**Hand-over after the visit: folding caged camera quadcopter**

The customer is a consumer brand. It sells under its own name and has everything made under contract. Its buyers travel, hike and film themselves. They want a small quadcopter that starts from the palm, films them without a pilot and is taken out of the air by hand. It folds for a jacket pocket, and its propellers run inside a cage.

What they ask for:

- 300,000 a year. It is a mid-range product: cost matters, but it must not feel like a toy.
- Folded, no more than 140 x 95 x 35 mm. Open, no more than 160 x 140 x 35 mm, to sit on a hand.
- No more than 150 g ready to fly, with no payload but its own camera.
- 0.18 h (about 11 minutes) in the air at a mean draw of 42 W.
- It follows a person at 6 m/s in light wind.
- The picture can be aimed from 10° above the horizon to straight down, also while the craft leans 15° either way.
- It opens in one movement and folds in one, with no more than 5 N at the outer edge.
- A 5 N press on the cage under a running rotor must not reach the rotor. Their laboratory will also probe with the jointed 12 mm test finger.
- Dry weather, 0 to 40 °C.
- USB-C charging, and a battery that changes without tools.
- Their service centres exchange the camera unit and the rotor cage, not single small parts.

The maker is a contract electronics firm with its own toolroom, moulding, board assembly and test lines. It has the usual suppliers of machined, pressed and cast metal, springs, rubber, optics, magnets, motors, cells, coatings and packaging.

---

## What the brief fixes

At 42 W for 0.18 h the battery must give 7.6 Wh. I plan for 125 g, which leaves room below 150 g. The folded size decides the layout, because rotors want to be large and a pocket is narrow.

The loads are small in flight and larger in the hand. At 40,000 rpm I expect 53 g (0.52 N) of lift a rotor. Four give 212 g, 1.7 times the planned weight.

## Where the rotors go when it folds

The rotors are 47.2 mm across. With a 1 mm wall all round, one ring takes 49.2 mm.

| Choice | Option | Result |
|---|---|---|
| Folding | Four ringed arms swing in plan | Beside a 31 mm body: 31 + 2 x 49.2 = 129 mm wide. Under it, two rings abreast still take 98 mm. Both exceed 95 |
| | Two wings fold up | Full thrust, 38 N mm a wing, works against a 50 N mm latch |
| | **Two wings fold down** | 127 x 86 x 31 mm; thrust presses each wing onto its stop |
| Moving both sides | Separate hinges | Two movements and no common position |
| | **Toothed arms** | One push moves both |
| Aiming | Fixed wide lens | The aim alone spans 100°, so most of the picture is thrown away |
| | Geared servo | 0.5° of backlash is over 20 pixels in a 12 MP picture |
| | **Direct-drive pitch motor** | No backlash |

The hinges lie at x = ±7.2, z = 8.7. Each guard's underside is 7.1 from its pin, so the folded wings meet with 0.2 between them.

## Hinges that a hand moves and thrust cannot

Each wing has two arms. The rear ones carry teeth of module 0.45, 32 on the full circle, which sets the pins 14.4 apart. In front, a sprung plunger drops into a flat V in each knuckle.

- **Latch:** the spring gives 13 N. The flank lifts the plunger 3.8 mm a radian at first and 4.2 at most, so one hinge needs 50 and then about 61 N mm.
- **Hand:** 2 x 61 / 64.7 mm = 1.9 N at the outer edge, before friction and magnets. I estimate 3 to 4 N with them.
- **Teeth:** 61 / 7.2 = 8.5 N. Over 3.4 x 0.45 mm with a form factor of 0.36, that is 15 MPa.
- **Open stop:** thrust gives 1.04 N x 36.6 mm = 38 N mm. With the latch it is 88 N mm, or 11 N at the outer edge of the front slot's roof. Only the front arms have this stop; the frame's stiffness carries the rear rotor's share forward.

The arms are 3.4 wide in slots of 4.0. The hinges are 95.3 apart, and nylon wings grow differently from the body. I estimate 0.58 of moulding error, damp and cold, against 0.6 of play in all.

Small magnets steady the open rear arms, and others in the outer rails hold the folded wings shut.

## Rotors and cage

Hover takes about 2.1 mN m a rotor at 32,000 rpm. The front pair needs 7 % more, 2.25, because the camera pulls the centre of mass forward; the cells sit well aft to limit this. The 1103 outrunners are rated at 2.4 and peak at 4.4 mN m. Each shaft runs in two 1.5 x 4 x 2 bearings. The drivers stand 8 A and the plugs 4 A, against a 3.5 A peak.

The motors hang from the upper frame on dished pads. The guard is 1.5 thick and lies 1.6 below the propeller hubs. All windows in the wall are barred into openings 4.9 high. At their full 11.4 the test finger's tip would reach the blades, which run 4.5 behind the wall's face beside each rotor axis. I take the tip as 2 mm in radius, with flanks at 37° to each other; through 4.9 it goes 3.0 deep.

Two bars, 0.9 wide and 0.9 thick, cross the ring under each rotor. Through the open 11.2 mm ring the tip would meet the hub's screws, 2.5 deep; through the 3.1 beside each bar it goes 0.8 deep. The bars lie 1.6 below the screws, so a press on the cage has as much room there as at the hub.

## Keeping the picture level

The barrel turns from 35° up to 110° down. Its motor gives 2 mN m rated and 4 peak. A 5 g barrel of 8 mm radius has about 1.6e-7 kg m², so reaching 600°/s in 20 ms takes under 0.1 mN m. The motor's bearings locate the barrel, and a floating 4 x 7 x 2 bearing carries the other end and lets the camera cable through.

Four soft dampers carry the yoke. In a crash, a screw on a free post catches it after 0.4 mm down or sideways.

## Power, heat and wires

Two 3.85 V, 1,050 mAh cells hold 8.1 Wh. The battery hooks in at the rear and snaps in at the front.

The 2.5 W processor sits on a finned sink behind the belly vent and relies on the rotors' wash. On the ground its load must be limited.

Three 0.9 mm leads a motor run along the frame's spar into the nearer arm, then 2.7 below the hinge axis into the body. Folding shortens their way by an estimated 3.3 mm at most, which bows in the arm's channel. Flat flexes join boards and sensors.

## Materials and processes at 300,000 a year

| Pieces | Material | Process and what it asks |
|---|---|---|
| Shells, battery case, buttons, yoke, caps, barrel | PC-ABS | Injection moulded; draft, walls near 1 mm, slides for side openings |
| Frames, guards, arms, hinge plates | PA6-GF30 | Injection moulded; stiff in thin ribs |
| Propellers | PA6 | Injection moulded, gated at the hub |
| Lens, light guides | Clear PC | Injection moulded |
| Plungers | Acetal | Moulded lying down |
| Hinge pins | Stainless 304 | Cold headed, ends knurled to bite into moulded holes |
| Detent springs | Spring steel | Coiled |
| Dampers; thermal pad | Silicone | Pressed in a mould; die cut |
| Camera mount | Aluminium A380 | Die cast, bearing seat milled, painted |
| Heat sink | Aluminium 6063-T6 | Extruded, sawn, drilled, anodised |
| Trunnion | Brass C360 | Turned |
| Five boards | FR4 | Etched, reflowed |

Motors, bearings, cells, camera, sensors, speaker, antennas, connectors, magnets and screws are bought.

## Assembly and exchange

1. Put springs and plungers into the lower shell.
2. Build each wing with motors, propellers, leads, arms and guard.
3. Join both wings with pins and plates, teeth meshed at their marks. Lift them into the belly and drive eight screws.
4. Pull the camera unit's dampers through the nose and fit the catch screw.
5. Fit sensors, sink, main board and drive board from above.
6. Plug in the deck while it lies beside the body, screw it down and clip in the battery.

With the deck off, the catch screw, plugs and dampers free the camera unit. For the wings, the main and drive boards come out first, as the gap of about 1.4 mm beside them does not let the motor plugs through. Then the eight belly screws free both wings as a pair.

## Check against the brief

- **Folded size:** met, 127 x 86 x 31 mm of 140 x 95 x 35.
- **Open size:** met, 145 x 127 x 30 mm over the mode button, of 160 x 140 x 35.
- **Mass:** met, below 150 g. The budget is 125 g; adding up the pieces gives about 133 g, to be weighed.
- **Flight time:** missed at 133 g by the sum, and to be tested. 8.1 Wh / 42 W = 0.19 h, but the cells need about 590 Wh/l, which is high at 15 C. The 42 W also belong to 125 g: at 133 g the hover takes about 42 x (133 / 125)^1.5 = 46 W, which leaves 0.176 h. The pieces must get lighter or the cells hold more.
- **6 m/s in wind:** to be tested.
- **Palm start, filming without a pilot, catch by hand:** open. The belly camera and range finder are drawn; the flight software has to be written and tried, and nobody should start the craft from the palm or catch it before the grids keep fingers out.
- **Aim:** met. A 15° lean forward or back needs 25° up and 105° down; the joint gives 35° and 110°. No joint takes out a sideways lean: the picture would tilt with it, and a view straight down would point up to 15° aside. The video processor therefore turns and shifts the picture by what the camera's inertial sensor reports. The camera sees 90° across the diagonal of a 4:3 picture, so half the width is 0.8 of the focal length and half the height 0.6. The worst aim is near 70° down, with a shift of 0.25 and a turn of 5.4°: (0.8 - 0.25) / (0.8 cos 5.4° + 0.6 sin 5.4°) = 0.64. Of 4,000 x 3,000 pixels, 2,560 x 1,920 remain.
- **Folding in one movement:** met by the teeth. **5 N:** to be tested, estimate 3 to 4 N.
- **5 N press on the cage:** to be tested; I expect contact at about 7 N.
- **Test finger:** missed. Beside the rear motors both grids leave 12.5 mm between ribs (37.6 - 24.0 - 1.1), so the 12 mm finger reaches the blades. Other openings there and between the rotors are also just over 12 mm. Its rounded tip enters narrower gaps too. The barred wall windows and rings keep it out, but the grids don't: their gaps have to come down to about 7 mm above the blades and 5 mm below them. Before release, more ribs must do this. They will cost some thrust, and at 133 g the front motors already hover at 2.25 x 133 / 125 = 2.39 of their rated 2.4 mN m. Where the ribs go and how much thrust they take is to be worked out; the motors' heat, the flight time and the 5 N press must be tested with the new grids. The model doesn't have these ribs yet.
- **0 to 40 °C:** to be tested; the hinge play has almost no reserve, and the vents keep the craft to dry weather. The processor's temperature at 40 °C, and the load it may carry on the ground, have to be worked out.
- **USB-C:** met. **Battery without tools:** met; its release force, about 23 N, is to be tested.
- **Exchange of camera unit and cage:** met; the wings change as a pair, with both boards out.
- **300,000 a year:** the processes chosen suit it, but the rate isn't shown. It means a craft every 105 s round the clock, for which cavities, cycle times and assembly stations must be planned. Edge gates that face a close neighbour must be trimmed flush.
- **Cost:** not costed; tools, bought parts and assembly must be priced before release.

design.py (build123d, millimetres) builds the pieces and their assembly, and ends with product, the parts list, where each made piece names the folder of its shop programs. Part 1 of 3:

FILE: design.py
"""Folding caged camera quadcopter, 127 x 145 x 30 open, 125 g. The nose points to -y, the craft's left is +x."""

from functools import cache
from math import acos, atan2, cos, degrees, pi, radians, sin, tan

from build123d import *


# Mouldings and screws
DRAFT, RIB_DRAFT = 0.6, 0.5
WALL, THIN = 1.0, 0.9
GAP, LEAD_IN = 0.1, 0.3
SIDES = (1, -1)
SCREW_D, HEAD_D, HEAD_H = 1.4, 2.5, 0.6
TAPPING_PITCH, METRIC_PITCH = 0.45, 0.3
CLEAR_D, PILOT_D, SPOT_D, BOSS_D = 1.6, 1.15, 2.9, 3.2
PILOT_DEPTH = 3.8
SMALL_D, SMALL_HEAD, SMALL_PITCH, SMALL_CLEAR, SMALL_PILOT, SMALL_BOSS = 1.0, 2.0, 0.32, 1.2, 0.8, 2.4  # the screws under the deck

# Body
HALF, NOSE, TAIL = 15.5, -63.4, 63.3
BELLY, DECK, CHIN = 1.1, 28.6, 22.0
FLOOR = BELLY + WALL
BILGE_X, BILGE_Z = 12.5, 4.4
NOSE_R, TAIL_R, EDGE_R = 7.5, 8.5, 0.4
BULKHEAD_Y, RECESS_Y, RECESS_X = -46.9, -44.9, 7.3
GUSSET_Z, GUSSET_R = 18.4, 7.5
SEAM_NOSE, SEAM_MID, SEAM_USB, SEAM_TAIL = 26.6, 14.6, 15.2, 19.6
SEAM = [(NOSE - 1, SEAM_NOSE), (-38.4, SEAM_NOSE, 4), (-26.2, SEAM_MID, 4), (-16, SEAM_MID), (-15, SEAM_USB), (-6.4, SEAM_USB), (-5.4, SEAM_MID),
        (46.4, SEAM_MID, 3), (51.6, SEAM_TAIL, 2), (TAIL + 1, SEAM_TAIL)]
SIDE_SCREW_Y, SIDE_SCREW_Z = -41.0, 24.0
SIDE_PAD_X, SIDE_TAB = 13.7, 3.7
USB_Y, USB_Z, USB_W, USB_H = -10.7, 11.8, 9.3, 3.7  # round the mouth of a USB Type-C receptacle
USB_MOUTH, USB_SLIDE = HALF - 0.4, 0.8  # a plug seats fully before its grip meets the wall
LOUVRE_Y, LOUVRE_PITCH, LOUVRE_W, LOUVRE_COUNT = -39.6, 4.43, 2.1, 20
LOUVRE_Z, LOUVRE_BAR = (6.6, 12.4), (8.8, 10.3)
VENT_Y, VENT_PITCH, VENT_W, VENT_BAR = (1.3, 24.7), 3.5, 1.9, 1.5
VENT_BARS = {0.5: [13.0], 1.5: [4.7, 21.3]}
SENSOR_Y, RANGE_X = -26.3, 8.7
EYE_D, EYE_RING, RANGE_D, RANGE_RING = 8.4, 10.4, 6.4, 8.6
FOOT_X, FOOT_Y, FOOT_SIZE = 10.2, 38.2, (3.5, 7.6)
SOUND_AT, SOUND_SIZE = (-3.9, 37.5), (1.3, 10.0)
WIRE_D = 0.9  # the motors' leads, AWG 24
TAB_Y, TAB_PITCH, TAB_COUNT, TAB_X, TAB_Z = -18.2, 17.4, 4, (13.0, 14.4), 13.4

# Deck
POWER_Y, POWER_D, MODE_Y, MODE_D, MODE_TOP = -49.1, 10.0, -37.4, 6.0, 30.0
MODE_LIGHTS = [(8.5 * sin(radians(a)), MODE_Y + 8.5 * cos(radians(a))) for a in range(-100, 101, 40)]
GAUGE_Y = 52.0
GAUGE_LIGHTS = [(3.0 * k, GAUGE_Y) for k in (-1.5, -0.5, 0.5, 1.5)]
LIGHT_D = 0.8
STATUS_W, STATUS_Z = 9.4, 24.5
CEILING = DECK - THIN
BUTTON_PLAY, BUTTON_FLANGE, BUTTON_TRAVEL, SWITCH_H = 0.12, (-0.85, -0.25), 0.2, 1.6

# Battery
BAY_FRONT, BAY_RIM, BAY_TOP = -23.3, 22.3, 49.8
BAY_REAR, BAY_FLOOR, LID_Z = 48.5, 16.1, DECK - WALL
PACK_FLOOR = BAY_FLOOR + THIN
GRIP_Y, GRIP_Z, GRIP_SIZE, GRIP_DEPTH = -13.6, 25.5, (15.4, 1.7), 0.25
TRAY_HALF, TRAY_FRONT, TRAY_REAR, TRAY_RAKE = 14.15, BAY_FRONT + 0.15, BAY_REAR - 0.15, 4
CELL_SIZE, CELL_Y = (26.0, 55.0, 4.8), 10.3  # well aft, to balance the gimbal, and with 1.0 free above them for tape and swelling
TAG_PITCH, TAG_SIZE = 11.0, (3.4, 2.4)  # of each cell's two tabs
TOE_X, TOE_W, TOE_Z, TOE_REACH = 7.0, 4.0, 19.4, 0.8
TONGUE_W, TONGUE_Z, SLIT_W = (17.0, 8.0), (17.2, 27.2), 1.0  # at the root and at the tip
BARB_Z, BARB_REACH, BARB_FACE, BARB_LEAD = 26.6, 1.1, 55, 5.0
CONTACT_Y, CONTACT_PITCH, CONTACT_COUNT, CONTACT_SIZE = 43.2, 2.0, 6, (13.0, 4.0, 2.8)  # blade connector, 6 ways at 2 mm
CONTACT_BLADE, SOCKET_H, CONTACT_SWING = (0.6, 2.6, 3.5), 4.7, 1.6
LEDGE_X = 12.1
SHELL_SCREWS = [(side * 11.0, 41.6) for side in SIDES]
SHELL_SEAT = 14.3

# Boards: underside, extent in y, half width, screws
BOARD_T = 0.8
MAIN_Z, MAIN_Y, BOARD_HALF, USB_EDGE = 9.35, (-33.0, 33.5), 13.0, 14.1
MAIN_SCREWS = [(side * 11.0, y) for side in SIDES for y in (-19.0, 30.5)]
DRIVE_Z, DRIVE_Y, DRIVE_TONGUE = 12.3, (-5.2, 38.6), (8.6, 49.8)
DRIVE_SCREWS = [(side * 11.0, y) for side in SIDES for y in (-2.8, 36.2)]
PANEL_Z, PANEL_Y, PANEL_HALF, PANEL_TONGUE = 24.4, (-61.0, -25.4), 9.8, (5.6, -43.0)
PANEL_SCREWS = [(side * x, y) for x, y in ((3.4, -57.0), (7.6, -27.6)) for side in SIDES]
GAUGE_BOARD_Y, GAUGE_HALF = (50.2, 58.2), 9.8
GAUGE_SCREWS = [(side * 7.6, 54.6) for side in SIDES]
PACK_Z, PACK_Y, PACK_HALF = 21.0, (38.2, 47.2), 12.8
CELL_TABS = [(side * TAG_PITCH / 2, PACK_Y[0] + 1.7) for side in SIDES]
# Plugs of the cables
BUTTON_PLUG, GAUGE_PLUG, GAUGE_FLEX_AT = (0, -33.4), (0, 54.0), (0, 47.4)
MOTOR_PLUGS = {(side, k): (side * 8.4, y) for side in SIDES for k, y in enumerate((2.8, 30.4))}
LINK_AT = [(-5.8, -7.6), (-5.4, -2.4)]
SUPPLY_LANDS, SUPPLY_PLUG = [(-11.2, -7.4), (-11.2, -9.8)], (1.6, -1.9)  # the lead that joins the main board to the pack: plus and minus, and its socket on the drive board
CAMERA_AT, BELLY_AT, PITCH_AT, KEYS_AT, SPEAKER_PLUG = (4.0, -30.0), (-2.4, -30.0), (-8.9, -30.0), (9.2, -25.0), (-5.2, 29.4)
AERIAL_AT, COAX_X = [(-10.1, -24.0), (-5.0, -24.0)], -8.7
SOC_Y, SOC_SIZE, PAD_T, PAD_SQUEEZE = 13.0, (14.0, 14.0, 1.2), 1.0, 0.2
SINK_Y, SINK_HALF, SINK_BASE = (-5.0, 31.6), 9.2, 1.0
SINK_TOP = MAIN_Z - SOC_SIZE[2] - PAD_T + PAD_SQUEEZE
FIN_T, FIN_PITCH, FIN_H, FIN_COUNT = 0.85, 2.0, 3.3, 14
SINK_SCREWS = [(0, -3.0), (0, 29.4)]
SPEAKER_AT, SPEAKER_SIZE = (-3.9, 39.6), (11.0, 15.0, 2.5)

# Hinges
MODULE, TEETH, BACKLASH = 0.45, 32, 0.08
HINGE_X, HINGE_Z = MODULE * TEETH / 2, 8.7
DIHEDRAL = 4
FOLD = 90 + DIHEDRAL
FRONT_SLOT, REAR_SLOT, REAR_ROOF = (-42.2, -38.2), (53.1, 57.1), 17.4
ARM_PLAY, KNUCKLE_R = 0.3, 4.2  # the play beside each arm lets the nylon wing grow and shrink against the body
PIN_D, PIN_PLAY, PIN_END, PIN_GRIP = 2.0, 0.2, (1.4, 0.9), 0.01  # the ends and their grip are measured before knurling
PIN_HOLE = PIN_END[0] - PIN_GRIP
PLATE_TOP, EAR_R, EAR_T = 11.5, 2.2, 1.2
# A hinge plate: its face toward the arms, the back of its foot, half width, screw x and y, screw seat, half width of its bridge
PLATES = {"nose": (FRONT_SLOT[0], -43.6, 13.0, 10.0, -44.7, 2.2, 0), "front": (FRONT_SLOT[1], -36.2, 13.0, 10.0, -35.7, 2.2, 2.95),
          "gear": (REAR_SLOT[0], 51.1, 13.4, 11.6, 50.1, 2.2, 0), "tail": (REAR_SLOT[1], 58.4, 13.4, 12.3, 59.9, 3.2, 2.4)}
NIB_X, NIB_D = 4.9, 0.9
# The motors' leads and their plugs pass under the pins: through a window in each inner plate, and an arch in the shell's wall behind it
INNER_PLATES, LEAD_Z, LEAD_WINDOW, LEAD_ARCH = ("front", "gear"), 6.0, (19.2, 2.1), (16.6, 7.6)
FRONT_ROOF = HINGE_Z + KNUCKLE_R + 0.25
DETENT_Y = sum(FRONT_SLOT) / 2
PLUNGER_W, PLUNGER_L, PLUNGER_TIP, PLUNGER_PLAY, STEM_D, STEM_L = 3.1, 3.6, 1.1, 0.3, 1.8, 7.2
NOTCH_DEPTH, NOTCH_FLANK, NOTCH_LEAD, DETENT_LIFT = 0.9, 55, 3, 0.6
SPRING_D, SPRING_WIRE, SPRING_COILS, SPRING_FREE, SPRING_SEAT = 3.0, 0.5, 6, 8.4, 22.4  # 6.6 N/mm: 13 N in the notch, 17 N on the knuckle
HOLD_U, HOLD_SIZE, KEEPER_X, KEEPER_SIZE = 13.6, (3.0, 3.0, 1.5), 12.0, (3.0, 3.0, 1.0)

# Wing: u runs outward from the middle of the craft, z up from the guard's underside
WING_H, WING_FRONT, WING_REAR, WING_TIP, WING_R = 15.3, -62.2, 63.0, 72.4, 15.5
ROOT_U, GUARD_ROOT_U, CHEEK_U = 17.4, 17.9, 19.8
PIVOT_U, PIVOT_Z = 7.7, HINGE_X - GAP
CHANNEL_FLOOR, CHANNEL_DEPTH, CHANNEL_MOUTH, HUB_D = PIVOT_Z - KNUCKLE_R + THIN, 2.5, (19.0, 3.0), 4.0  # of the leads' channel in each arm; the mouth's u and height
GRID_Z, GUARD_T, RIM_W, RIB_W, RIB_R, CELL_R = 13.9, 1.5, 2.2, 1.1, 0.35, 0.5
ROTOR_U, ROTOR_Y = 44.3, (-25.0, 34.2)
MID_Y = sum(ROTOR_Y) / 2
PAD_D, PAD_Z, PAD_SEAT, DISH_D, DOME_D = 13.4, 12.9, 14.2, 10.8, 5.4
RING_D, RING_BORE, RING_BAR = 14.0, 11.2, 2.0  # two bars cross each ring, this far to either side of the rotor's axis
SPAR_W, SPAR_Z, CHANNEL_W = 3.1, 10.9, 1.2
LIP_Y, CLEAT_Y, CLEAT_L = (-37.0, 47.5), (-29.6, 39.2), 1.6
PINCH_GAP, PINCH_D, PINCH_U = WIRE_D - 0.1, 0.8, (25.0, 35.6)  # pairs of round ribs that grip a motor's leads, and their places along the spar
GROOVE_R = (3.4, DISH_D / 2 + 0.5)  # the leads' groove under a motor pad: where it runs out, and where it has its full depth
WINDOW_Z, WINDOW_BAR, WINDOW_R = (1.9, 13.3), (6.8, 8.4), 1.0
FRONT_WINDOWS = [(21.8, 34.0), (37.4, 51.0), (55.0, 63.6)]
REAR_WINDOWS = [(21.4, 35.0), (38.0, 55.8), (62.2, 66.0)]
SIDE_WINDOWS = [(-52.4, -32.4), (-30.0, -20.4), (-16.4, 2.7), (6.5, 25.6), (29.6, 38.6), (40.8, 54.2)]
POST_SCREWS = [(26.1, MID_Y), (62.6, MID_Y)]
CORNER_SCREWS = [(66.2, -55.1), (59.8, 60.0)]
CORNER_CENTRES = [(WING_TIP - WING_R, WING_FRONT + WING_R), (WING_TIP - WING_R, WING_REAR - WING_R)]
FIN_ANGLES = ((-56, -27), (32, 48))  # of the fins on the corner piers, about each corner's centre
REAR_WEB = [(50.6, 60.8), (64.2, 57.2), (64.2, WING_REAR), (50.6, WING_REAR)]
FRONT_WEB_U, FRAME_WEB_Y, GUARD_WEB_Y = 64.1, -53.8, -52.6
# Corners of the openings beside the webs, as (u, y, radius)
REAR_ROUNDS = [(63.6, 57.4, 2.0), (64.8, 58.2, 1.7)]
FRAME_ROUNDS, GUARD_ROUNDS = REAR_ROUNDS + [(63.6, -58.2, 4.5)], REAR_ROUNDS + [(63.6, -58.2, 2.0)]
# The corner screws' seats in the guard are open to its edges
CORNER_SEATS = [[(64.7, -52.2), (64.7, -56.4), (67.0, -58.2), (70.0, -55.0), (68.2, -53.7), (68.6, -52.2)],
                [(57.6, 58.4), (58.4, 61.7, 1.6), (61.8, 60.9, 1.6), (61.0, 57.6)]]
BRACKET_U, BRACKET_W = 19.2, 3.0
FRONT_ARM_SCREWS, REAR_ARM_SCREWS = [(21.6, -52.6), (BRACKET_U, -42.7)], [(BRACKET_U, 50.6), (BRACKET_U, 60.2)]
ROOT_SCREWS = [(BRACKET_U, -45.3), REAR_ARM_SCREWS[1]]
GUARD_SCREWS = POST_SCREWS + CORNER_SCREWS + ROOT_SCREWS
GUARD_SCREW_D, GUARD_PITCH, GUARD_CLEAR, GUARD_PILOT = 1.2, 0.4, 1.4, 1.0  # thinner than the 1.4 mm screws, so that the slim posts do not split
GUARD_SEAT, GUARD_PAD, ARM_SEAT = 0.7, 1.8, 14.8
POST_D, STRUT_D, STRUT_PAD = 2.6, 1.8, 2.0  # the screwed posts at their roots, and the plain one between them
FRONT_BRACKET_WINDOWS = [((-45.4, -41.9), (6.5, 9.3))]  # extent in y and in z
REAR_BRACKET_WINDOWS = [((52.9, 55.7), (7.7, 12.2)), ((56.6, 58.8), (7.7, 11.4))]
BRACKET_WAIST, ARM_TOP = GRID_Z - 3, PIVOT_Z + 7.8
CLIP_Y, CLIP_W = -0.2, 3.8
MAGNET_AT, MAGNET_D, MAGNET_H, MAGNET_EYE = (69.1, MID_Y), 3.5, 2.0, 2.8
# Ribs as (u, y) or (u, y, bend radius)
BOTH_RIBS = [
    [(64.1, -60), (64.1, -17.7, 20), (24.0, 26.7, 22), (24.0, 62)],
    [(51.3, -61), (51.3, -23.0, 7), (26.1, MID_Y), (21.0, 10.2, 9), (19.8, 16)],
    [(38.8, -61), (38.8, -28)],
    [(70.9, -11), (70.2, -3.7, 9), (62.6, MID_Y), (37.6, 31.4, 6), (37.6, 62)],
    [(70.9, 9), (70.3, 14.6, 6), (50.6, 35.2, 5), (50.6, 62)],
    [(54.0, 31.6), (64.2, 40.3, 6), (64.2, 60)],
    [(42.0, -12.8), (52.5, -4.9)],
    [(46.2, 22.1), (35.8, 13.6)],
    [(62.6, MID_Y), (70.8, 12.0)],
    [(26.1, MID_Y), (20.0, -1.0)],
    [(64.1, -26.5), (70.8, -21.2)],
]
GUARD_RIBS = [
    [(27.0, -61), (27.0, -32.6, 3), (24.5, -30.3)],
    [(38.0, -26.8), (21.6, -10.0, 5), (20.2, -5)],
    [(33.6, -22.3), (20.4, -33.8)],
    [(51.3, -39.5), (38.8, -49.7)],
    [(52.5, -4.9), (62.6, MID_Y)],
    [(35.8, 13.6), (26.1, MID_Y)],
    [(37.6, 49.7), (50.6, 61.2)],
    *[[(20.0, y), (24.0, y + 3.4)] for y in (32.0, 32.8)],
    *[[(20.0, y), (24.0, y)] for y in (49.0, 54.2, 59.4, 60.3)],
]
FRAME_RIBS = [
    [(27.0, -61), (27.0, -32.4, 4), (21.6, -27.0)],
    [(36.5, -25.0), (21.4, -9.2, 6), (20.0, -4)],
    [(51.3, -39.0), (64.1, -26.5)],
]

# Rotor motor 1103, from its mounting face down, and propeller
MOTOR_PCD, BELL_PCD = 6.6, 8.6
BELL_D, BELL_RIM, BELL_FACE, BELL_FLOOR, BELL_BOSS = 14.0, 2.7, 8.9, 1.6, 3.2
STATOR_D, STATOR_Z, STATOR_SLOTS, POLES = 11.0, (-6.0, -3.0), 9, 12
BASE_D, BASE_T, TUBE_D, SHAFT_D, MOTOR_BEARING = 9.6, 1.8, 4.8, 1.5, (4.0, 2.0)  # bearings 681XZZ
CUP_D, CUP_H, CUP_FLOOR = 15.7, 6.0, 0.9
WEB_R, SPOKE_W = (2.7, 5.7), 3.0
BLADE_PITCH, BLADE_Z, BLADE_T, BLADE_EDGE, BLADE_CAMBER, BLADE_SET = 38.0, 3.35, 0.9, 0.45, 0.05, 45
BLADE_ROWS = [(6.6, 2.5, -2.7), (10.0, 3.5, -3.8), (13.4, 4.3, -4.4), (16.8, 4.5, -4.5), (20.2, 4.1, -4.3), (23.5, 3.2, -4.0)]  # radius, leading and trailing edge
ROTOR_TURNS = {(1, 0): 352, (-1, 0): 104, (1, 1): 300, (-1, 1): 110}

# Gimbal, about its own axis
GIMBAL_Y, GIMBAL_Z, TILT = -55.4, 9.2, 25
AIM_UP, AIM_DOWN, LEAN = 15, 90, 20  # the camera is aimed against the horizon while the craft leans
PITCH_UP, PITCH_DOWN = AIM_UP + LEAN, AIM_DOWN + LEAN
BARREL_R, BARREL_HALF = 8.0, 11.1
BARREL_BORE = BARREL_R - WALL
LENS_X, GLASS_SIZE, GLASS_T, LENS_HOLE = 0.9, (10.8, 10.0), 0.5, 6.0
HOOD_SIZE, HOOD_R, HOOD_Y, HOOD_DEPTH = (12.0, 11.2), 1.8, -6.9, 3.5
HOOD_FLARE, CHIN_FLARE, SCOOP_FLARE = 4, 23, 30  # of the hood's top and sides, of its underside, and of the barrel's flanks beside the window
GRILLE_X, GRILLE_Y, GRILLE_Z, GRILLE_LIP = (-7.0, 10.0), 1.1, 5.9, 4.0
CHEEK_X, CHEEK_FLOOR, CAP_X, CAP_T, NECK_W = 11.5, 12.5, 14.5, 1.0, 7.0
BRIDGE_Z, BRIDGE_T, BRIDGE_Y = 9.1, 1.2, (-4.4, 7.2)
HOOD_NOTCH = (13.2, -1.8)  # its width, and the y of its floor
DAMPERS = [(side * 9.6, y) for side in SIDES for y in (-2.0, 4.6)]
DAMPER_NECK, DAMPER_HEAD, DAMPER_FOOT, DAMPER_TAIL = 2.0, 2.9, (3.4, 0.6), (1.2, 4.2)
CATCH_Y, CATCH_PLAY, CATCH_HEAD = 4.6, 0.4, 5.0
CATCH_TOP = CHIN + THIN + CATCH_PLAY - GIMBAL_Z
CAMERA_BOARD = (10.0, 9.0)
MOUNT_X, MOUNT_PLATE, MOUNT_FIN, MOUNT_FINS = (-7.2, -6.1, 9.8), (2.8, 3.9), 1.15, (-4.45, 2.1, 7)
PITCH_MOTOR_D, SPIGOT_D, SPIGOT_FLAT = 13.0, 5.0, 1.9
HALL_DISC, HALL_SEAT, HALL_R = (11.6, 4.2), 0.3, 5.0  # the Hall sensors' disc and its hole, its seat in the stator, and their radius
HALL_SLOT = ((-5.6, -4.0), (-1.5, 1.5))  # in the stator's flange, for the disc's tail
IDLER_BORE, IDLER_D, IDLER_W, IDLER_LAND = 4.0, 7.0, 2.0, 5.9  # bearing MR74
TRUNNION_SEAT, TRUNNION_FLANGE, TRUNNION_BORE, BOND = 4.8, (6.4, 0.5), 3.2, 0.04
JOURNAL_PLAY = 0.02  # the idler floats, and the motor's bearings locate the barrel
STOP_D, STOP_L, STOP_R, STOP_X, OVERTRAVEL = 1.5, 4.0, 6.0, 9.8, 3
FLEX_X, FLEX_Y, FLEX_SLOT = 13.0, 1.0, (1.4, 3.6)


def path(points, close=False):
    """Lines through the points; a third number rounds that corner."""
    spots, ends, edges = [Vector(*p[:2]) for p in points], [], []
    for k, (point, spot) in enumerate(zip(points, spots)):
        if len(point) == 2:
            ends.append((spot, spot))
            continue
        back, on = (spots[k - 1] - spot).normalized(), (spots[(k + 1) % len(spots)] - spot).normalized()
        leg = point[2] / tan(radians(back.get_angle(on)) / 2)
        ends.append((spot + back * leg, spot + on * leg))
        edges.append(Edge.make_tangent_arc(ends[-1][0], -back, ends[-1][1]))
    edges += [Edge.make_line(a[1], b[0]) for a, b in zip(ends, ends[1:] + ends[:close]) if (a[1] - b[0]).length > 1e-6]
    return Wire.combine(edges)[0]


def outline(points, radius=0):
    """A face inside the points; radius rounds the corners that have none of their own."""
    corners = [(*p, radius) if radius and len(p) == 2 else p for p in points]
    face = Face(path(corners, close=True))
    return face if face.normal_at().Z > 0 else Face(path(corners[::-1], close=True))


def panel(xs, ys, radius=0):
    (x0, x1), (y0, y1) = sorted(xs), sorted(ys)
    return outline([(x0, y0), (x1, y0), (x1, y1), (x0, y1)], radius)


def about(centre, size):
    return centre - size / 2, centre + size / 2


def patch(at, size, radius=0):
    return panel(about(at[0], size[0]), about(at[1], size[1]), radius)


def discs(spots, d):
    return [Face(Wire.make_circle(d / 2, Plane((*spot, 0)))) for spot in spots]


def stroke(points, width=RIB_W):
    """A rib of even width along the points."""
    return Face(path(points).offset_2d(width / 2))


def rise(faces, start, end, draft=0, mode=Mode.ADD, plane=Plane.XY):
    """Extrudes sketches that lie at start along the plane's normal to end, narrowing by the draft."""
    placed = [plane.offset(start) * face for each in (faces if isinstance(faces, list) else [faces]) for face in each.faces()]
    way = plane.z_dir * (1 if end > start else -1)
    return extrude([face if face.normal_at().dot(way) > 0 else -face for face in placed], abs(end - start), taper=draft, mode=mode)


def cut(faces, start, end, draft=0, plane=Plane.XY):
    return rise(faces, start, end, draft, Mode.SUBTRACT, plane)


def lead_in(spots, d, face, way, plane=Plane.XY, size=LEAD_IN, mode=Mode.SUBTRACT):
    """Chamfers the mouths of holes that run from face toward way."""
    return rise(discs(spots, d + 2 * size), face, face + way * size, 45, mode, plane)


SIDE, END = Plane.YZ, Plane.XZ  # sketches in (y, z) along x, and in (x, z) along -y


def mirrored(part):
    with BuildPart() as twin:
        add(mirror(part, Plane.YZ, mode=Mode.PRIVATE))
    return twin.part


# Wings


def wing_plan(root, inset=0):
    """The wing's outline, set in along its three outer sides, closed by the points of its root from the rear forward."""
    front, rear, tip, radius = WING_FRONT + inset, WING_REAR - inset, WING_TIP - inset, WING_R - inset
    return outline([(root[-1][0], front), (tip, front, radius), (tip, rear, radius), (root[0][0], rear), *root])


def cells(field, ribs, islands, rounds):
    """The openings that ribs and islands leave in a field, with round corners; rounds are those of a larger radius."""
    with BuildSketch() as openings:
        add(field)
        add([stroke(rib) for rib in ribs] + islands, mode=Mode.SUBTRACT)
        for *spot, radius in rounds:
            fillet(openings.vertices().sort_by_distance(spot)[0], radius)
    roomy = [f for f in openings.faces() if f.area > 2.5]
    return [Face(f.outer_wire().offset_2d(-CELL_R).offset_2d(CELL_R)) for f in roomy]


def corner_webs(front_y):
    """The webs that fill a grid's two outer corners, over the posts."""
    return [panel((FRONT_WEB_U, WING_TIP), (WING_FRONT, front_y)), outline(REAR_WEB)]


def wall_rib(centre, angle, start, width):
    """A round-nosed rib that runs from the radius start into the wall of a corner."""
    half, end = width / 2, WING_R - THIN / 2
    return Pos(*centre) * Rot(0, 0, angle) * outline([(start, -half, half - 0.01), (end, -half), (end, half), (start, half, half - 0.01)])


def rotor_spots():
    return [(ROTOR_U, y) for y in ROTOR_Y]


def circle_of_three(centre, d):
    return [(centre[0] + d / 2 * cos(a), centre[1] + d / 2 * sin(a)) for a in (0, 2 * pi / 3, 4 * pi / 3)]


def cage_room():
    """The plan inside the frame's wall, at its lower edge."""
    return wing_plan([(ROOT_U - 5, 0)], THIN)


@cache
def make_left_frame():
    """Upper grid with the motor pads, and the windowed wall that hangs from its rim."""
    root = [(ROOT_U, -46.5), (CHEEK_U, -50.5)]
    spars = [patch(((ROOT_U + ROTOR_U) / 2, y), (ROTOR_U - ROOT_U, SPAR_W)) for y in ROTOR_Y]
    stiffeners = [panel(about((a[1] + b[0]) / 2, RIB_W), (y, y + way * RIM_W))
                  for windows, y, way in ((FRONT_WINDOWS, WING_FRONT + 0.3, 1), (REAR_WINDOWS[:2], WING_REAR - 0.3, -1)) for a, b in zip(windows, windows[1:])]
    stiffeners += [panel((WING_TIP - 0.3, WING_TIP - RIM_W), about(MID_Y + way * 23, RIB_W)) for way in SIDES]
    stiffeners += [wall_rib(centre, angle, WING_R - RIM_W, THIN) for centre, angles in zip(CORNER_CENTRES, FIN_ANGLES) for angle in angles]
    reaches = [Vector(spot) - Vector(centre) for spot, centre in zip(CORNER_SCREWS, CORNER_CENTRES)]
    corner_posts = [wall_rib(centre, degrees(atan2(reach.Y, reach.X)), reach.length - POST_D / 2, POST_D) for centre, reach in zip(CORNER_CENTRES, reaches)]
    with BuildPart() as grid:
        rise(wing_plan(root), GRID_Z, WING_H)
        field = wing_plan([(20.9, -30), (22.0, -46), (24.0, -50)], RIM_W)
        islands = discs(rotor_spots(), PAD_D) + discs(POST_SCREWS, POST_D + 2 * GAP) + discs([(ROTOR_U, MID_Y)], STRUT_PAD) + corner_webs(FRAME_WEB_Y) + spars
        cut(cells(field, BOTH_RIBS + FRAME_RIBS, islands, FRAME_ROUNDS), GRID_Z, WING_H)
        chamfer([e for wire in grid.faces().sort_by(Axis.Z)[-1].inner_wires() for e in wire.edges()], RIB_R)
    with BuildPart() as frame:
        rise(wing_plan(root), 0, GRID_Z)
        cut(cage_room(), 0, GRID_Z, DRAFT)
        # Windows, each with a bar that keeps a fingertip off the blades
        halves = ((WINDOW_Z[0], WINDOW_BAR[0]), (WINDOW_BAR[1], WINDOW_Z[1]))
        cut([panel(us, zs, WINDOW_R) for us in FRONT_WINDOWS for zs in halves], -WING_FRONT + 1, -WING_FRONT - 6, plane=END)
        cut([panel(us, zs, WINDOW_R) for us in REAR_WINDOWS for zs in halves], -WING_REAR - 1, -WING_REAR + 6, plane=END)
        cut([panel(ys, zs, WINDOW_R) for ys in SIDE_WINDOWS for zs in halves], WING_TIP + 1, WING_TIP - 4, plane=SIDE)
        add(grid.part)
        # What the guard seats on: fins on the piers, slim posts between the rotors, and a post webbed into each corner
        rise(stiffeners, GRID_Z, GUARD_T, RIB_DRAFT)
        rise(discs(POST_SCREWS, POST_D) + corner_posts, GRID_Z, GUARD_PAD, RIB_DRAFT)
        rise(discs([(ROTOR_U, MID_Y)], STRUT_D), GRID_Z, GUARD_T, DRAFT)
        cut(discs(POST_SCREWS + CORNER_SCREWS, GUARD_PILOT), GUARD_PAD, GUARD_PAD + PILOT_DEPTH)
        # Root: corner return, lip along the lead channel, and the tongue that locates the guard
        rise(panel((CHEEK_U, CHEEK_U + 1.2), (WING_FRONT + 0.3, WING_FRONT + 3.3)), GRID_Z, 0, DRAFT)
        rise(panel((ROOT_U, ROOT_U + THIN), LIP_Y), GRID_Z, GRID_Z - 2)
        rise(panel((GUARD_ROOT_U, GUARD_ROOT_U + 1.2), about(CLIP_Y, CLIP_W)), GRID_Z, 0, DRAFT)
        rise([patch((ROOT_U + 1.5 * THIN + CHANNEL_W, y), (THIN, CLEAT_L)) for y in CLEAT_Y], GRID_Z, GRID_Z - 2)  # cleats make a channel for the leads with the lip
        # Motor spars with a channel for the leads, and dished pads
        walls = [panel((23.6 if way * (MID_Y - y) < 0 else ROOT_U + 0.5, ROTOR_U - PAD_D / 2 + 0.5), (y + way * CHANNEL_W / 2, y + way * SPAR_W / 2)) for y in ROTOR_Y for way in SIDES]
        rise(walls, GRID_Z, SPAR_Z)
        rise(discs(rotor_spots(), PAD_D - 0.4), GRID_Z, PAD_Z)
        groove = outline([(ROTOR_U - PAD_D / 2, PAD_Z), (ROTOR_U - GROOVE_R[0], PAD_Z), (ROTOR_U - GROOVE_R[1], GRID_Z), (ROTOR_U - PAD_D / 2, GRID_Z)])
        for y in ROTOR_Y:
            cut(groove, *about(-y, CHANNEL_W), plane=END)  # lets the leads pass high over the bell's rim
        pinch = (PINCH_GAP + PINCH_D) / 2
        in_spars = [(u, y + way * pinch) for u in PINCH_U for y in ROTOR_Y for way in SIDES]
        at_cleats = [(ROOT_U + THIN + CHANNEL_W / 2 + way * pinch, y) for y in CLEAT_Y for way in SIDES]
        for ribs, mouth in ((in_spars, SPAR_Z), (at_cleats, GRID_Z - 2)):
            rise(discs(ribs, PINCH_D), GRID_Z, mouth + LEAD_IN)
            lead_in(ribs, PINCH_D - 2 * LEAD_IN, mouth + LEAD_IN, -1, mode=Mode.ADD)
        cut(discs(rotor_spots(), DISH_D), WING_H, PAD_SEAT, 30)
        rise(discs(rotor_spots(), DOME_D + 1), PAD_SEAT, WING_H - 0.3, 32)
        motor_screws = [spot for centre in rotor_spots() for spot in circle_of_three(centre, MOTOR_PCD)]
        cut(discs(motor_screws, SPOT_D), WING_H, PAD_SEAT)
        cut(discs(FRONT_ARM_SCREWS + REAR_ARM_SCREWS, SPOT_D - 0.2), WING_H, ARM_SEAT)
        cut(discs(motor_screws + FRONT_ARM_SCREWS + REAR_ARM_SCREWS, CLEAR_D), WING_H, PAD_Z)
    return frame.part


def make_right_frame():
    return mirrored(make_left_frame())


@cache
def make_left_guard():
    """Lower grid with a ring under each rotor; it lies inside the frame's wall."""
    root = [(ROOT_U, 48.5), (GUARD_ROOT_U, 47.5), (GUARD_ROOT_U, -36.5), (ROOT_U, -37.5), (ROOT_U, -46.5),
            (CHEEK_U, -49.5), (CHEEK_U, WING_FRONT + 3.3), (CHEEK_U + 1.2, WING_FRONT + 3.3)]
    with BuildPart() as guard:
        rise(wing_plan(root, THIN + GAP), 0, GUARD_T)
        field = wing_plan([(20.9, 12), (21.6, -1), (21.1, -44), (22.0, -47)], RIM_W)
        islands = discs(rotor_spots(), RING_D) + discs(POST_SCREWS, BOSS_D + GAP) + discs([(ROTOR_U, MID_Y)], STRUT_PAD) + discs([MAGNET_AT], MAGNET_D + 1.9) + corner_webs(GUARD_WEB_Y)
        cut(cells(field, BOTH_RIBS + GUARD_RIBS, islands, GUARD_ROUNDS) + discs(rotor_spots(), RING_BORE), 0, GUARD_T)
        chamfer([e for wire in guard.faces().sort_by(Axis.Z)[0].inner_wires() for e in wire.edges()], RIB_R)
        lead_in(rotor_spots(), RING_BORE, GUARD_T, -1, size=0.5)  # clears the propeller's screws when a hand presses the ring
        rise([patch((u, y + way * RING_BAR), (RING_BORE + 1, THIN)) for u, y in rotor_spots() for way in SIDES], 0, THIN)  # bars that keep a fingertip off those screws
        rise(discs(POST_SCREWS + ROOT_SCREWS, BOSS_D) + discs(CORNER_SCREWS, POST_D), GUARD_T, GUARD_PAD)
        rise(discs([MAGNET_AT], MAGNET_D + 1.8), GUARD_T, GUARD_SEAT + MAGNET_H - 0.5)
        rise(wing_plan(root, THIN + GAP), 0, WING_H, mode=Mode.INTERSECT)
        cut(panel((ROOT_U, GUARD_ROOT_U + 1.15), about(CLIP_Y, CLIP_W)), 0, GUARD_T)
        cut(discs(POST_SCREWS, BOSS_D + 0.6) + discs(ROOT_SCREWS, SPOT_D - 0.2) + [outline(seat) for seat in CORNER_SEATS], 0, GUARD_SEAT)
        cut(discs(GUARD_SCREWS, GUARD_CLEAR) + discs([MAGNET_AT], MAGNET_EYE), 0, GUARD_PAD)
        cut(discs([MAGNET_AT], MAGNET_D + 2 * GAP), GUARD_SEAT, WING_H)
    return guard.part


def make_right_guard():
    return mirrored(make_left_guard())


def round_pivot(radius, angle):
    return PIVOT_U + radius * cos(radians(angle)), PIVOT_Z + radius * sin(radians(angle))


def arm_faces(slot):
    """Where an arm's two faces lie, along the normal of END."""
    return -slot[0] - ARM_PLAY, -slot[1] + ARM_PLAY


def bracket_windows(windows):
    return [panel(ys, zs, 0.3) for ys, zs in windows]


def bracket(ys, tops, bottom, windows):
    """The upright at an arm's outer end, between frame and guard, with pilot holes from above and below, and small windows in its outer face."""
    web = panel(about(BRACKET_U, BRACKET_W), ys, 0.6)
    for end in (GUARD_PAD, GRID_Z):
        rise(web, BRACKET_WAIST, end, DRAFT)
    rise(discs(tops[:1], BOSS_D), GRID_Z, GRID_Z - PILOT_DEPTH - WALL)
    cut(discs(tops, PILOT_D), GRID_Z, GRID_Z - PILOT_DEPTH)
    cut(discs([bottom], GUARD_PILOT), GUARD_PAD, GUARD_PAD + PILOT_DEPTH)
    cut(bracket_windows(windows), BRACKET_U + BRACKET_W / 2, BRACKET_U, plane=SIDE)


def lead_channel(top):
    """Hides a motor's leads in the arm's face toward the craft's middle. It runs from a mouth at the bracket to under the hub, and is tall enough for the bow that they make when folded."""
    (mouth, height), floor, end = CHANNEL_MOUTH, CHANNEL_FLOOR, ROOT_U - 0.8
    corners = [(mouth, floor, 0.3), (PIVOT_U - 1.5, floor, 3), round_pivot(KNUCKLE_R - THIN, 212), (PIVOT_U, PIVOT_Z), (PIVOT_U + top - PIVOT_Z, top, 1),
               (end, top, 0.8), (end, floor + height, 0.3), (mouth, floor + height, 0.3)]
    return outline(corners) - discs([(PIVOT_U, PIVOT_Z)], HUB_D)


def detent_notch(angle):
    """A flat V in the knuckle, whose flanks let the plunger go under a hand's force."""
    side = 3 * tan(radians(NOTCH_FLANK))
    vee = outline([(KNUCKLE_R - NOTCH_DEPTH, 0, 0.5), (KNUCKLE_R - NOTCH_DEPTH + 3, -side), (KNUCKLE_R - NOTCH_DEPTH + 3, side)])
    return Pos(PIVOT_U, PIVOT_Z) * Rot(0, 0, angle) * vee


@cache
def make_left_front_arm():
    """Plain knuckle with a detent notch for each end of the fold; its top meets the roof of the slot when open, its underside the plate's bridge when folded."""
    near, far = arm_faces(FRONT_SLOT)
    low, high = about(PIVOT_Z, 2 * KNUCKLE_R)
    notches = [detent_notch(a) for a in (90 - DIHEDRAL - NOTCH_LEAD, 180 + NOTCH_LEAD)]
    with BuildPart() as arm:
        rise(outline([(PIVOT_U - KNUCKLE_R, low, KNUCKLE_R), (ROOT_U + 1, low), (ROOT_U + 1, high), (PIVOT_U - KNUCKLE_R, high, KNUCKLE_R)]), near, far, plane=END)
        cut(discs([(PIVOT_U, PIVOT_Z)], PIN_D + PIN_PLAY) + notches, near, far, plane=END)
        for face, way in ((near, -1), (far, 1)):
            lead_in([(PIVOT_U, PIVOT_Z)], PIN_D + PIN_PLAY, face, way, END)
        rise(stroke([FRONT_ARM_SCREWS[0], (ROOT_U + 1.8, -46.2)], 2.0), BRACKET_WAIST, GRID_Z)
        bracket((-47.0, -far), FRONT_ARM_SCREWS, ROOT_SCREWS[0], FRONT_BRACKET_WINDOWS)
        cut(lead_channel(high - THIN), far, far + CHANNEL_DEPTH, plane=END)
    return arm.part


def make_right_front_arm():
    return mirrored(make_left_front_arm())

def gear_segment(first, count):
    """Involute teeth, 20 degrees, about the pivot from the angle first on, closed by the arm's body."""
    pitch_r, step = MODULE * TEETH / 2, 360 / TEETH
    base_r, tip_r, root_r = pitch_r * cos(radians(20)), pitch_r + MODULE, pitch_r - 1.25 * MODULE
    involute = lambda r: tan(acos(base_r / r)) - acos(base_r / r)
    half = lambda r: degrees((pi * MODULE - BACKLASH * 2) / 4 / pitch_r + involute(pitch_r) - involute(max(r, base_r)))
    start, end = first - step / 2, first + (count - 0.5) * step
    with BuildSketch() as segment:
        with BuildLine():
            for a in (first + k * step for k in range(count)):
                Line(round_pivot(root_r, a - step / 2), round_pivot(root_r, a - half(root_r)))
                for way in SIDES:
                    ThreePointArc(*[round_pivot(r, a + way * half(r)) for r in (root_r, pitch_r, tip_r)])
                Line(round_pivot(tip_r, a - half(tip_r)), round_pivot(tip_r, a + half(tip_r)))
                Line(round_pivot(root_r, a + half(root_r)), round_pivot(root_r, a + step / 2))
            add(path([round_pivot(root_r, end), (PIVOT_U + 4.4, PIVOT_Z - KNUCKLE_R - 1.2), (PIVOT_U + 4.8, PIVOT_Z - KNUCKLE_R), (ROOT_U + 1, PIVOT_Z - KNUCKLE_R),
                      (ROOT_U + 1, GRID_Z - 1), (ROOT_U - 0.4, GRID_Z - 1), (ROOT_U - 0.4, ARM_TOP), (HOLD_U - 2.8, ARM_TOP), (PIVOT_U + 1, PIVOT_Z + 3.6, 3), round_pivot(root_r, start)]))
        make_face()
    return segment.sketch


def rear_arm(first):
    """Toothed segment that keeps the two wings in step, with a seat for the magnet that holds it open."""
    near, far = arm_faces(REAR_SLOT)
    with BuildPart() as arm:
        rise(gear_segment(first, 12), near, far, plane=END)
        cut(discs([(PIVOT_U, PIVOT_Z)], PIN_D + PIN_PLAY) + [patch((HOLD_U, ARM_TOP), (HOLD_SIZE[0] + 2 * GAP, 2 * HOLD_SIZE[2]))], near, far, plane=END)
        for face, way in ((near, -1), (far, 1)):
            lead_in([(PIVOT_U, PIVOT_Z)], PIN_D + PIN_PLAY, face, way, END)
        cut(discs([round_pivot(HINGE_X - 1.8, 180 - DIHEDRAL)], 1.0), far, far + 0.25, plane=END)  # timing mark, which faces the other arm's when the wings are open
        bracket((51.4, WING_REAR - 1.2), REAR_ARM_SCREWS, ROOT_SCREWS[1], REAR_BRACKET_WINDOWS)
        cut(lead_channel(PIVOT_Z + 4.6), near + BRACKET_W, near - CHANNEL_DEPTH, plane=END)
    return arm.part


MESH = 180 - DIHEDRAL - 360 / TEETH  # one tooth before the mesh of the open wings


def make_left_rear_arm():
    return rear_arm(MESH)


def make_right_rear_arm():
    return mirrored(rear_arm(MESH - 180 / TEETH))


def blade_section(radius, lead, trail):
    """Trailing edge, middle and leading edge of the cambered mean line, as (y, z), with some stock beyond both edges."""
    slope, lead, trail = BLADE_PITCH / (2 * pi * radius), lead + 0.6, trail - 0.6
    sag = BLADE_CAMBER * (lead - trail)
    return [(y, BLADE_Z + slope * y + lift) for y, lift in ((trail, -sag), ((lead + trail) / 2, 0), (lead, -sag))]


def hub_windows():
    """Three windows between the screw spokes; the bell has the same."""
    with BuildSketch() as windows:
        Circle(WEB_R[1])
        Circle(WEB_R[0], mode=Mode.SUBTRACT)
        with PolarLocations(BELL_PCD / 2, 3):
            Rectangle(BELL_PCD / 2, SPOKE_W, mode=Mode.SUBTRACT)
        fillet(windows.vertices().filter_by(lambda v: abs(v.Y) > 0.01), 0.6)
    return windows.sketch


@cache
def make_ccw_propeller():
    """Four twisted blades on a cup that slips over the motor's bell; it turns anticlockwise seen from above."""
    with BuildPart() as blade:
        for radius, lead, trail in BLADE_ROWS:
            mean = blade_section(radius, lead, trail)
            with BuildSketch(SIDE.offset(radius)):
                with BuildLine():
                    skins = [ThreePointArc(*[(y, z + way * t / 2) for (y, z), t in zip(mean, (BLADE_EDGE, BLADE_T, BLADE_EDGE))]) for way in SIDES]
                    for end in (0, 1):
                        Line(skins[0] @ end, skins[1] @ end)
                make_face()
        loft()
        with BuildSketch() as plan:
            with BuildLine():
                edges = [Spline([(min(row[0], BLADE_ROWS[-1][0] - GAP), row[k]) for row in BLADE_ROWS]) for k in (1, 2)]
                for end in (0, 1):
                    Line(edges[0] @ end, edges[1] @ end)
            make_face()
            fillet(plan.vertices().group_by(Axis.X)[-1], 1.0)
        extrude(amount=CUP_H + 2, both=True, mode=Mode.INTERSECT)
    with BuildPart() as propeller:
        rise(discs([(0, 0)], CUP_D), 0, CUP_H)
        chamfer(propeller.edges().sort_by(Axis.Z)[0], 0.5)
        with PolarLocations(0, 4, BLADE_SET):
            add(blade.part)
        cut(discs([(0, 0)], BELL_D + 0.2), CUP_H, CUP_FLOOR, DRAFT)
        cut([hub_windows()] + discs([(0, 0)], BELL_BOSS + 0.05) + discs(circle_of_three((0, 0), BELL_PCD), CLEAR_D), 0, CUP_FLOOR)
    return propeller.part


def make_cw_propeller():
    with BuildPart() as propeller:
        add(mirror(make_ccw_propeller(), Plane.XZ, mode=Mode.PRIVATE))
    return propeller.part


# Body


def slope(height):
    """What the draft takes off over a height."""
    return height * tan(radians(DRAFT))


def body_plan(inset=0):
    return outline([(-HALF + inset, NOSE + inset, NOSE_R - inset), (HALF - inset, NOSE + inset, NOSE_R - inset), (HALF - inset, TAIL - inset), (-HALF + inset, TAIL - inset)])


def bilge(inset=0):
    """The body's cross-section, with its two long chamfers."""
    x = BILGE_X - 0.45 * inset
    wide, high = x + (HALF + 1 - BILGE_X), BELLY + inset + (HALF + 1 - BILGE_X) * (BILGE_Z - BELLY) / (HALF - BILGE_X)
    return outline([(-x, BELLY + inset), (x, BELLY + inset), (wide, high), (wide, DECK + 2), (-wide, DECK + 2), (-wide, high)])


def hinge_pocket(slot, more=0):
    """The extent in y of a pair of arms with the uprights of their two plates."""
    return slot[0] - WALL - more, slot[1] + WALL + more


def plate_screws(name):
    return [(side * PLATES[name][3], PLATES[name][4]) for side in SIDES]


def plate_ears(name, play=0):
    """The plate's foot, and round ears that reach from it past the screws; two nibs locate the nose plate."""
    face, back, half, _, y = PLATES[name][:5]
    way, r = (1 if back > face else -1), EAR_R + play
    root = face + way * WALL / 2
    ears = [outline([(x - r, root), (x + r, root), (x + r, y + way * r, r), (x - r, y + way * r, r)]) for x, _ in plate_screws(name)]
    nibs = discs([(side * NIB_X, back) for side in SIDES], NIB_D + 2 * play) if name == "nose" else []
    return ears + nibs + [panel(about(0, 2 * (half - GAP + play)), (root, back + way * play))]


def slot_profiles():
    """The slots in which the arms swing; the front one's roof follows the top of the open arms."""
    roof = lambda x: HINGE_Z + KNUCKLE_R / cos(radians(DIHEDRAL)) + (x - HINGE_X) * tan(radians(DIHEDRAL))
    knee = HINGE_X + (FRONT_ROOF - roof(HINGE_X)) / tan(radians(DIHEDRAL))
    half = [(knee, FRONT_ROOF), (HALF + 1, roof(HALF + 1)), (HALF + 1, 0)]
    return (FRONT_SLOT, outline(half + [(-x, z) for x, z in half[::-1]])), (REAR_SLOT, panel((-HALF - 1, HALF + 1), (0, REAR_ROOF)))


def louvres(side):
    """Slots at 45 degrees in a side wall, every second one barred; they stop short of the USB socket."""
    low, high = LOUVRE_Z
    slots = []
    for k in range(LOUVRE_COUNT):
        spans = [(low, high)] if k % 2 else [(low, LOUVRE_BAR[0]), (LOUVRE_BAR[1], high)]
        if k == 0:
            spans = spans[1:]
        if k == LOUVRE_COUNT - 1 or side == 1 and k in (5, 6):
            spans = [(low, LOUVRE_BAR[0])]
        if side == 1 and k == 4:
            spans = [(low, LOUVRE_BAR[1] - 0.3)]
        y = LOUVRE_Y + k * LOUVRE_PITCH - low - 0.4
        slots += [outline([(y + a, a, 0.3), (y + a + LOUVRE_W, a, 0.8), (y + b + LOUVRE_W, b, 0.3), (y + b, b, 0.8)]) for a, b in spans]
    return slots


def belly_vent():
    with BuildSketch() as vent:
        for column, bars in VENT_BARS.items():
            for side in SIDES:
                add(panel(about(side * column * VENT_PITCH, VENT_W), VENT_Y))
                add([patch((side * column * VENT_PITCH, y), (VENT_W, VENT_BAR)) for y in bars], mode=Mode.SUBTRACT)
        add(panel(about(0, 3 * VENT_PITCH + VENT_W), VENT_Y, 1.3), mode=Mode.INTERSECT)
    return vent.sketch


def sensor_discs(eye, ranger):
    return discs([(0, SENSOR_Y)], eye) + discs([(side * RANGE_X, SENSOR_Y) for side in SIDES], ranger)


def hinge_spots(y):
    return [(side * HINGE_X, y) for side in SIDES]


def chin_room():
    """What the gimbal needs under the nose, between the two gussets."""
    x, front = HALF - WALL, NOSE - 2
    return outline([(-x, front), (x, front), (x, BULKHEAD_Y), (RECESS_X + 1.2, BULKHEAD_Y), (RECESS_X, RECESS_Y), (-RECESS_X, RECESS_Y), (-RECESS_X - 1.2, BULKHEAD_Y), (-x, BULKHEAD_Y)])


def trough():
    """The plan inside the lower shell's walls, at the deck's height."""
    return body_plan(THIN - slope(DECK - SEAM_NOSE))


@cache
def lower_room():
    """The lower shell's inside: a trough with a hump over each hinge and a shallow tray in the nose."""
    wide = (-HALF, HALF)
    with BuildPart() as room:
        rise(trough(), DECK, FLOOR, DRAFT)
        rise(bilge(WALL), -NOSE, -TAIL, mode=Mode.INTERSECT, plane=END)
        cut(outline([(-HALF, NOSE), (HALF, NOSE), (HALF, BULKHEAD_Y + WALL), (RECESS_X + 1.8, BULKHEAD_Y + WALL), (RECESS_X + 0.6, RECESS_Y + WALL),
                     (-RECESS_X - 0.6, RECESS_Y + WALL), (-RECESS_X - 1.8, BULKHEAD_Y + WALL), (-HALF, BULKHEAD_Y + WALL)]), 0, CHIN + THIN, DRAFT)
        cut(panel(wide, hinge_pocket(FRONT_SLOT, 1.1)), 0, FRONT_ROOF + 1.3, DRAFT)
        cut(panel(wide, hinge_pocket(REAR_SLOT, 1.1)), 0, REAR_ROOF + THIN, DRAFT)
        # Lands for the plates' ears and screws
        cut([panel((side * RECESS_X, side * HALF), (BULKHEAD_Y, FRONT_SLOT[0])) for side in SIDES], 0, 8.2)
        cut([panel((side * 9.4, side * HALF), (REAR_SLOT[1], TAIL)) for side in SIDES], 0, 9.2, DRAFT)
        for name in INNER_PLATES:
            seat = PLATES[name][5] + EAR_T
            cut(plate_ears(name, 1.0), 0, seat + THIN)
            cut(discs(plate_screws(name), BOSS_D), seat, seat + PILOT_DEPTH + THIN, DRAFT)
        cut([panel((side * SIDE_PAD_X, side * HALF), about(SIDE_SCREW_Y, 4.6)) for side in SIDES], FRONT_ROOF, SEAM_NOSE, DRAFT)
    return room.part


@cache
def make_lower_shell():
    """Belly, vented sides and chin, with a pocket for each hinge and posts for the boards."""
    with BuildPart() as shell:
        keel = [(TAIL, SEAM_TAIL), (TAIL - slope(SEAM_TAIL), 0), (BULKHEAD_Y, 0), (BULKHEAD_Y - slope(GUSSET_Z), GUSSET_Z, GUSSET_R), (NOSE + 1.5, CHIN), (NOSE - 1, CHIN)]
        rise(outline(SEAM[:-1] + keel), -HALF, HALF, plane=SIDE)
        rise(body_plan(), 0, DECK, mode=Mode.INTERSECT)
        rise(bilge(), -NOSE, -TAIL, mode=Mode.INTERSECT, plane=END)
        cut(chin_room(), 0, CHIN, DRAFT)
        add(lower_room(), mode=Mode.SUBTRACT)
        # Hinge pockets, and guides for the detents
        for (front, rear), profile in slot_profiles():
            cut(profile, -front, -rear, plane=END)
        for name, slot, roof in (("front", FRONT_SLOT, FRONT_ROOF), ("gear", REAR_SLOT, REAR_ROOF)):
            cut(panel(about(0, 2 * (PLATES[name][2] + GAP)), hinge_pocket(slot, 0.15)), BELLY, roof, DRAFT)
        for name, sizes in PLATES.items():
            seat = sizes[5] + EAR_T
            cut(plate_ears(name, GAP + slope(EAR_T + 2)), BELLY, seat, DRAFT)
            cut(discs(plate_screws(name), PILOT_D), seat, seat + PILOT_DEPTH, DRAFT)
        cut([panel(about(x, 2 * EAR_R + 3 * GAP), (BULKHEAD_Y - 1, y)) for x, y in plate_screws("nose")], BELLY, PLATES["nose"][5] + EAR_T, DRAFT)  # the nose ears' pockets open to the front
        for face, back, *_, seat, _ in (PLATES[name] for name in INNER_PLATES):  # open below, so that the leads go up with the hinge
            cut(panel(about(0, LEAD_ARCH[0]), (face, back + (GAP if back > face else -GAP))), seat, LEAD_ARCH[1], DRAFT)
        guide = PLUNGER_W + PLUNGER_PLAY
        rise([patch(spot, (guide + 2 * WALL,) * 2, 1.2) for spot in hinge_spots(DETENT_Y)], FRONT_ROOF + 1, SPRING_SEAT + THIN, DRAFT)
        cut([patch(spot, (guide, guide), 0.3) for spot in hinge_spots(DETENT_Y)], FRONT_ROOF, SPRING_SEAT, DRAFT)
        cut(discs(hinge_spots(DETENT_Y), STEM_D + PLUNGER_PLAY), SPRING_SEAT, SPRING_SEAT + THIN)
        keepers = [(side * KEEPER_X, sum(REAR_SLOT) / 2) for side in SIDES]
        rise([panel((x * 0.8, x * 1.25), about(y, 5.0)) for x, y in keepers], REAR_ROOF + 0.5, REAR_ROOF + KEEPER_SIZE[2] + THIN)
        cut([patch(spot, (KEEPER_SIZE[0] + 2 * GAP, KEEPER_SIZE[1] + 2 * GAP)) for spot in keepers], REAR_ROOF, REAR_ROOF + KEEPER_SIZE[2])
        # Belly: sensor rings, feet, vent and sound slot
        for ring in sensor_discs(EYE_RING, RANGE_RING):
            rise(ring, BELLY + 0.6, 0, 12)
        rise([patch((side * FOOT_X, FOOT_Y), FOOT_SIZE, 1.4) for side in SIDES], BELLY, 0, 35)
        cut(sensor_discs(EYE_D, RANGE_D) + [belly_vent(), patch(SOUND_AT, SOUND_SIZE, 0.4)], 0, FLOOR)
        # Sides
        for side in SIDES:
            cut(louvres(side), side * HALF, side * (HALF - 1.5), plane=SIDE)
            cut(discs([(SIDE_SCREW_Y, SIDE_SCREW_Z)], SPOT_D - 0.2), side * HALF, side * (HALF - HEAD_H - GAP), plane=SIDE)
            cut(discs([(SIDE_SCREW_Y, SIDE_SCREW_Z)], CLEAR_D), side * HALF, side * (SIDE_PAD_X - 1), plane=SIDE)
        cut(patch((USB_Y, USB_Z), (USB_W, USB_H), 1.6), HALF, HALF - 1.5, plane=SIDE)
        # Nose: seat of the status lens, holes for the dampers, the yoke's catch and the gimbal's cables
        cut(status_outline(GAP), -NOSE, -NOSE - 1.5, plane=END)
        dampers = [(x, GIMBAL_Y + y) for x, y in DAMPERS]
        cut(discs(dampers, DAMPER_NECK) + discs([(0, GIMBAL_Y + CATCH_Y)], BOSS_D + 2 * CATCH_PLAY), CHIN, CHIN + THIN)
        lead_in(dampers, DAMPER_NECK, CHIN, 1)
        cut([patch((side * FLEX_X, GIMBAL_Y + FLEX_Y), FLEX_SLOT, 0.5) for side in SIDES], CHIN, CHIN + THIN)
        # Posts
        for spots, top in ((MAIN_SCREWS, MAIN_Z), (DRIVE_SCREWS, DRIVE_Z), (SHELL_SCREWS, SHELL_SEAT), (SINK_SCREWS, SINK_TOP - SINK_BASE)):
            rise(discs(spots, BOSS_D), FLOOR, top, DRAFT)
            cut(discs(spots, PILOT_D), top, top - min(PILOT_DEPTH, top - FLOOR), DRAFT)
    return shell.part


def bay_profile(play=0):
    """The battery's side, as it lies in the body."""
    front, rear, rim, knee = BAY_FRONT + play, BAY_TOP - WALL - play, BAY_RIM + play, DECK - WALL + play / 2
    return outline([(front, DECK + 1), (front, rim, 2), (rear - (knee - rim), rim, 2), (rear, knee), (rear, DECK + 1)])


def catch_windows():
    """The plan and the top of the windows in the bay's end walls: two for the battery's toes, one for its barb."""
    toes = [patch((side * TOE_X, BAY_REAR + 1.0), (TOE_W + 0.8, 3.0)) for side in SIDES]
    return (toes, TOE_Z), ([patch((0, BAY_FRONT - 0.8), (TONGUE_W[1] + 1.0, 2.6))], BARB_Z)


def bay_plan():
    """The bay at the deck's height."""
    flare = slope(DECK - BAY_FLOOR)
    return panel(about(0, 2 * TRAY_HALF + 0.5), (BAY_FRONT - flare, BAY_REAR + flare), 1.0)


@cache
def upper_room():
    """The upper shell's inside, open below: under the deck, under the bay's floor and in the tail."""
    under = BAY_FLOOR - THIN
    ramp = BAY_TOP + 1.3 - THIN
    with BuildPart() as room:
        rise(body_plan(THIN), SEAM_MID - 1, CEILING, DRAFT)
        rise(outline([(NOSE, SEAM_MID - 1), (TAIL - THIN, SEAM_MID - 1), (TAIL - THIN, CEILING, TAIL_R - THIN), (ramp, CEILING),
                      (BAY_REAR + WALL + slope(CEILING - under), CEILING - (ramp - BAY_REAR - WALL - slope(CEILING - under))), (BAY_REAR + WALL, under),
                      (BAY_FRONT - THIN, under), (BAY_FRONT - THIN - slope(CEILING - under), CEILING), (NOSE, CEILING)]), -HALF, HALF, mode=Mode.INTERSECT, plane=SIDE)
    return room.part
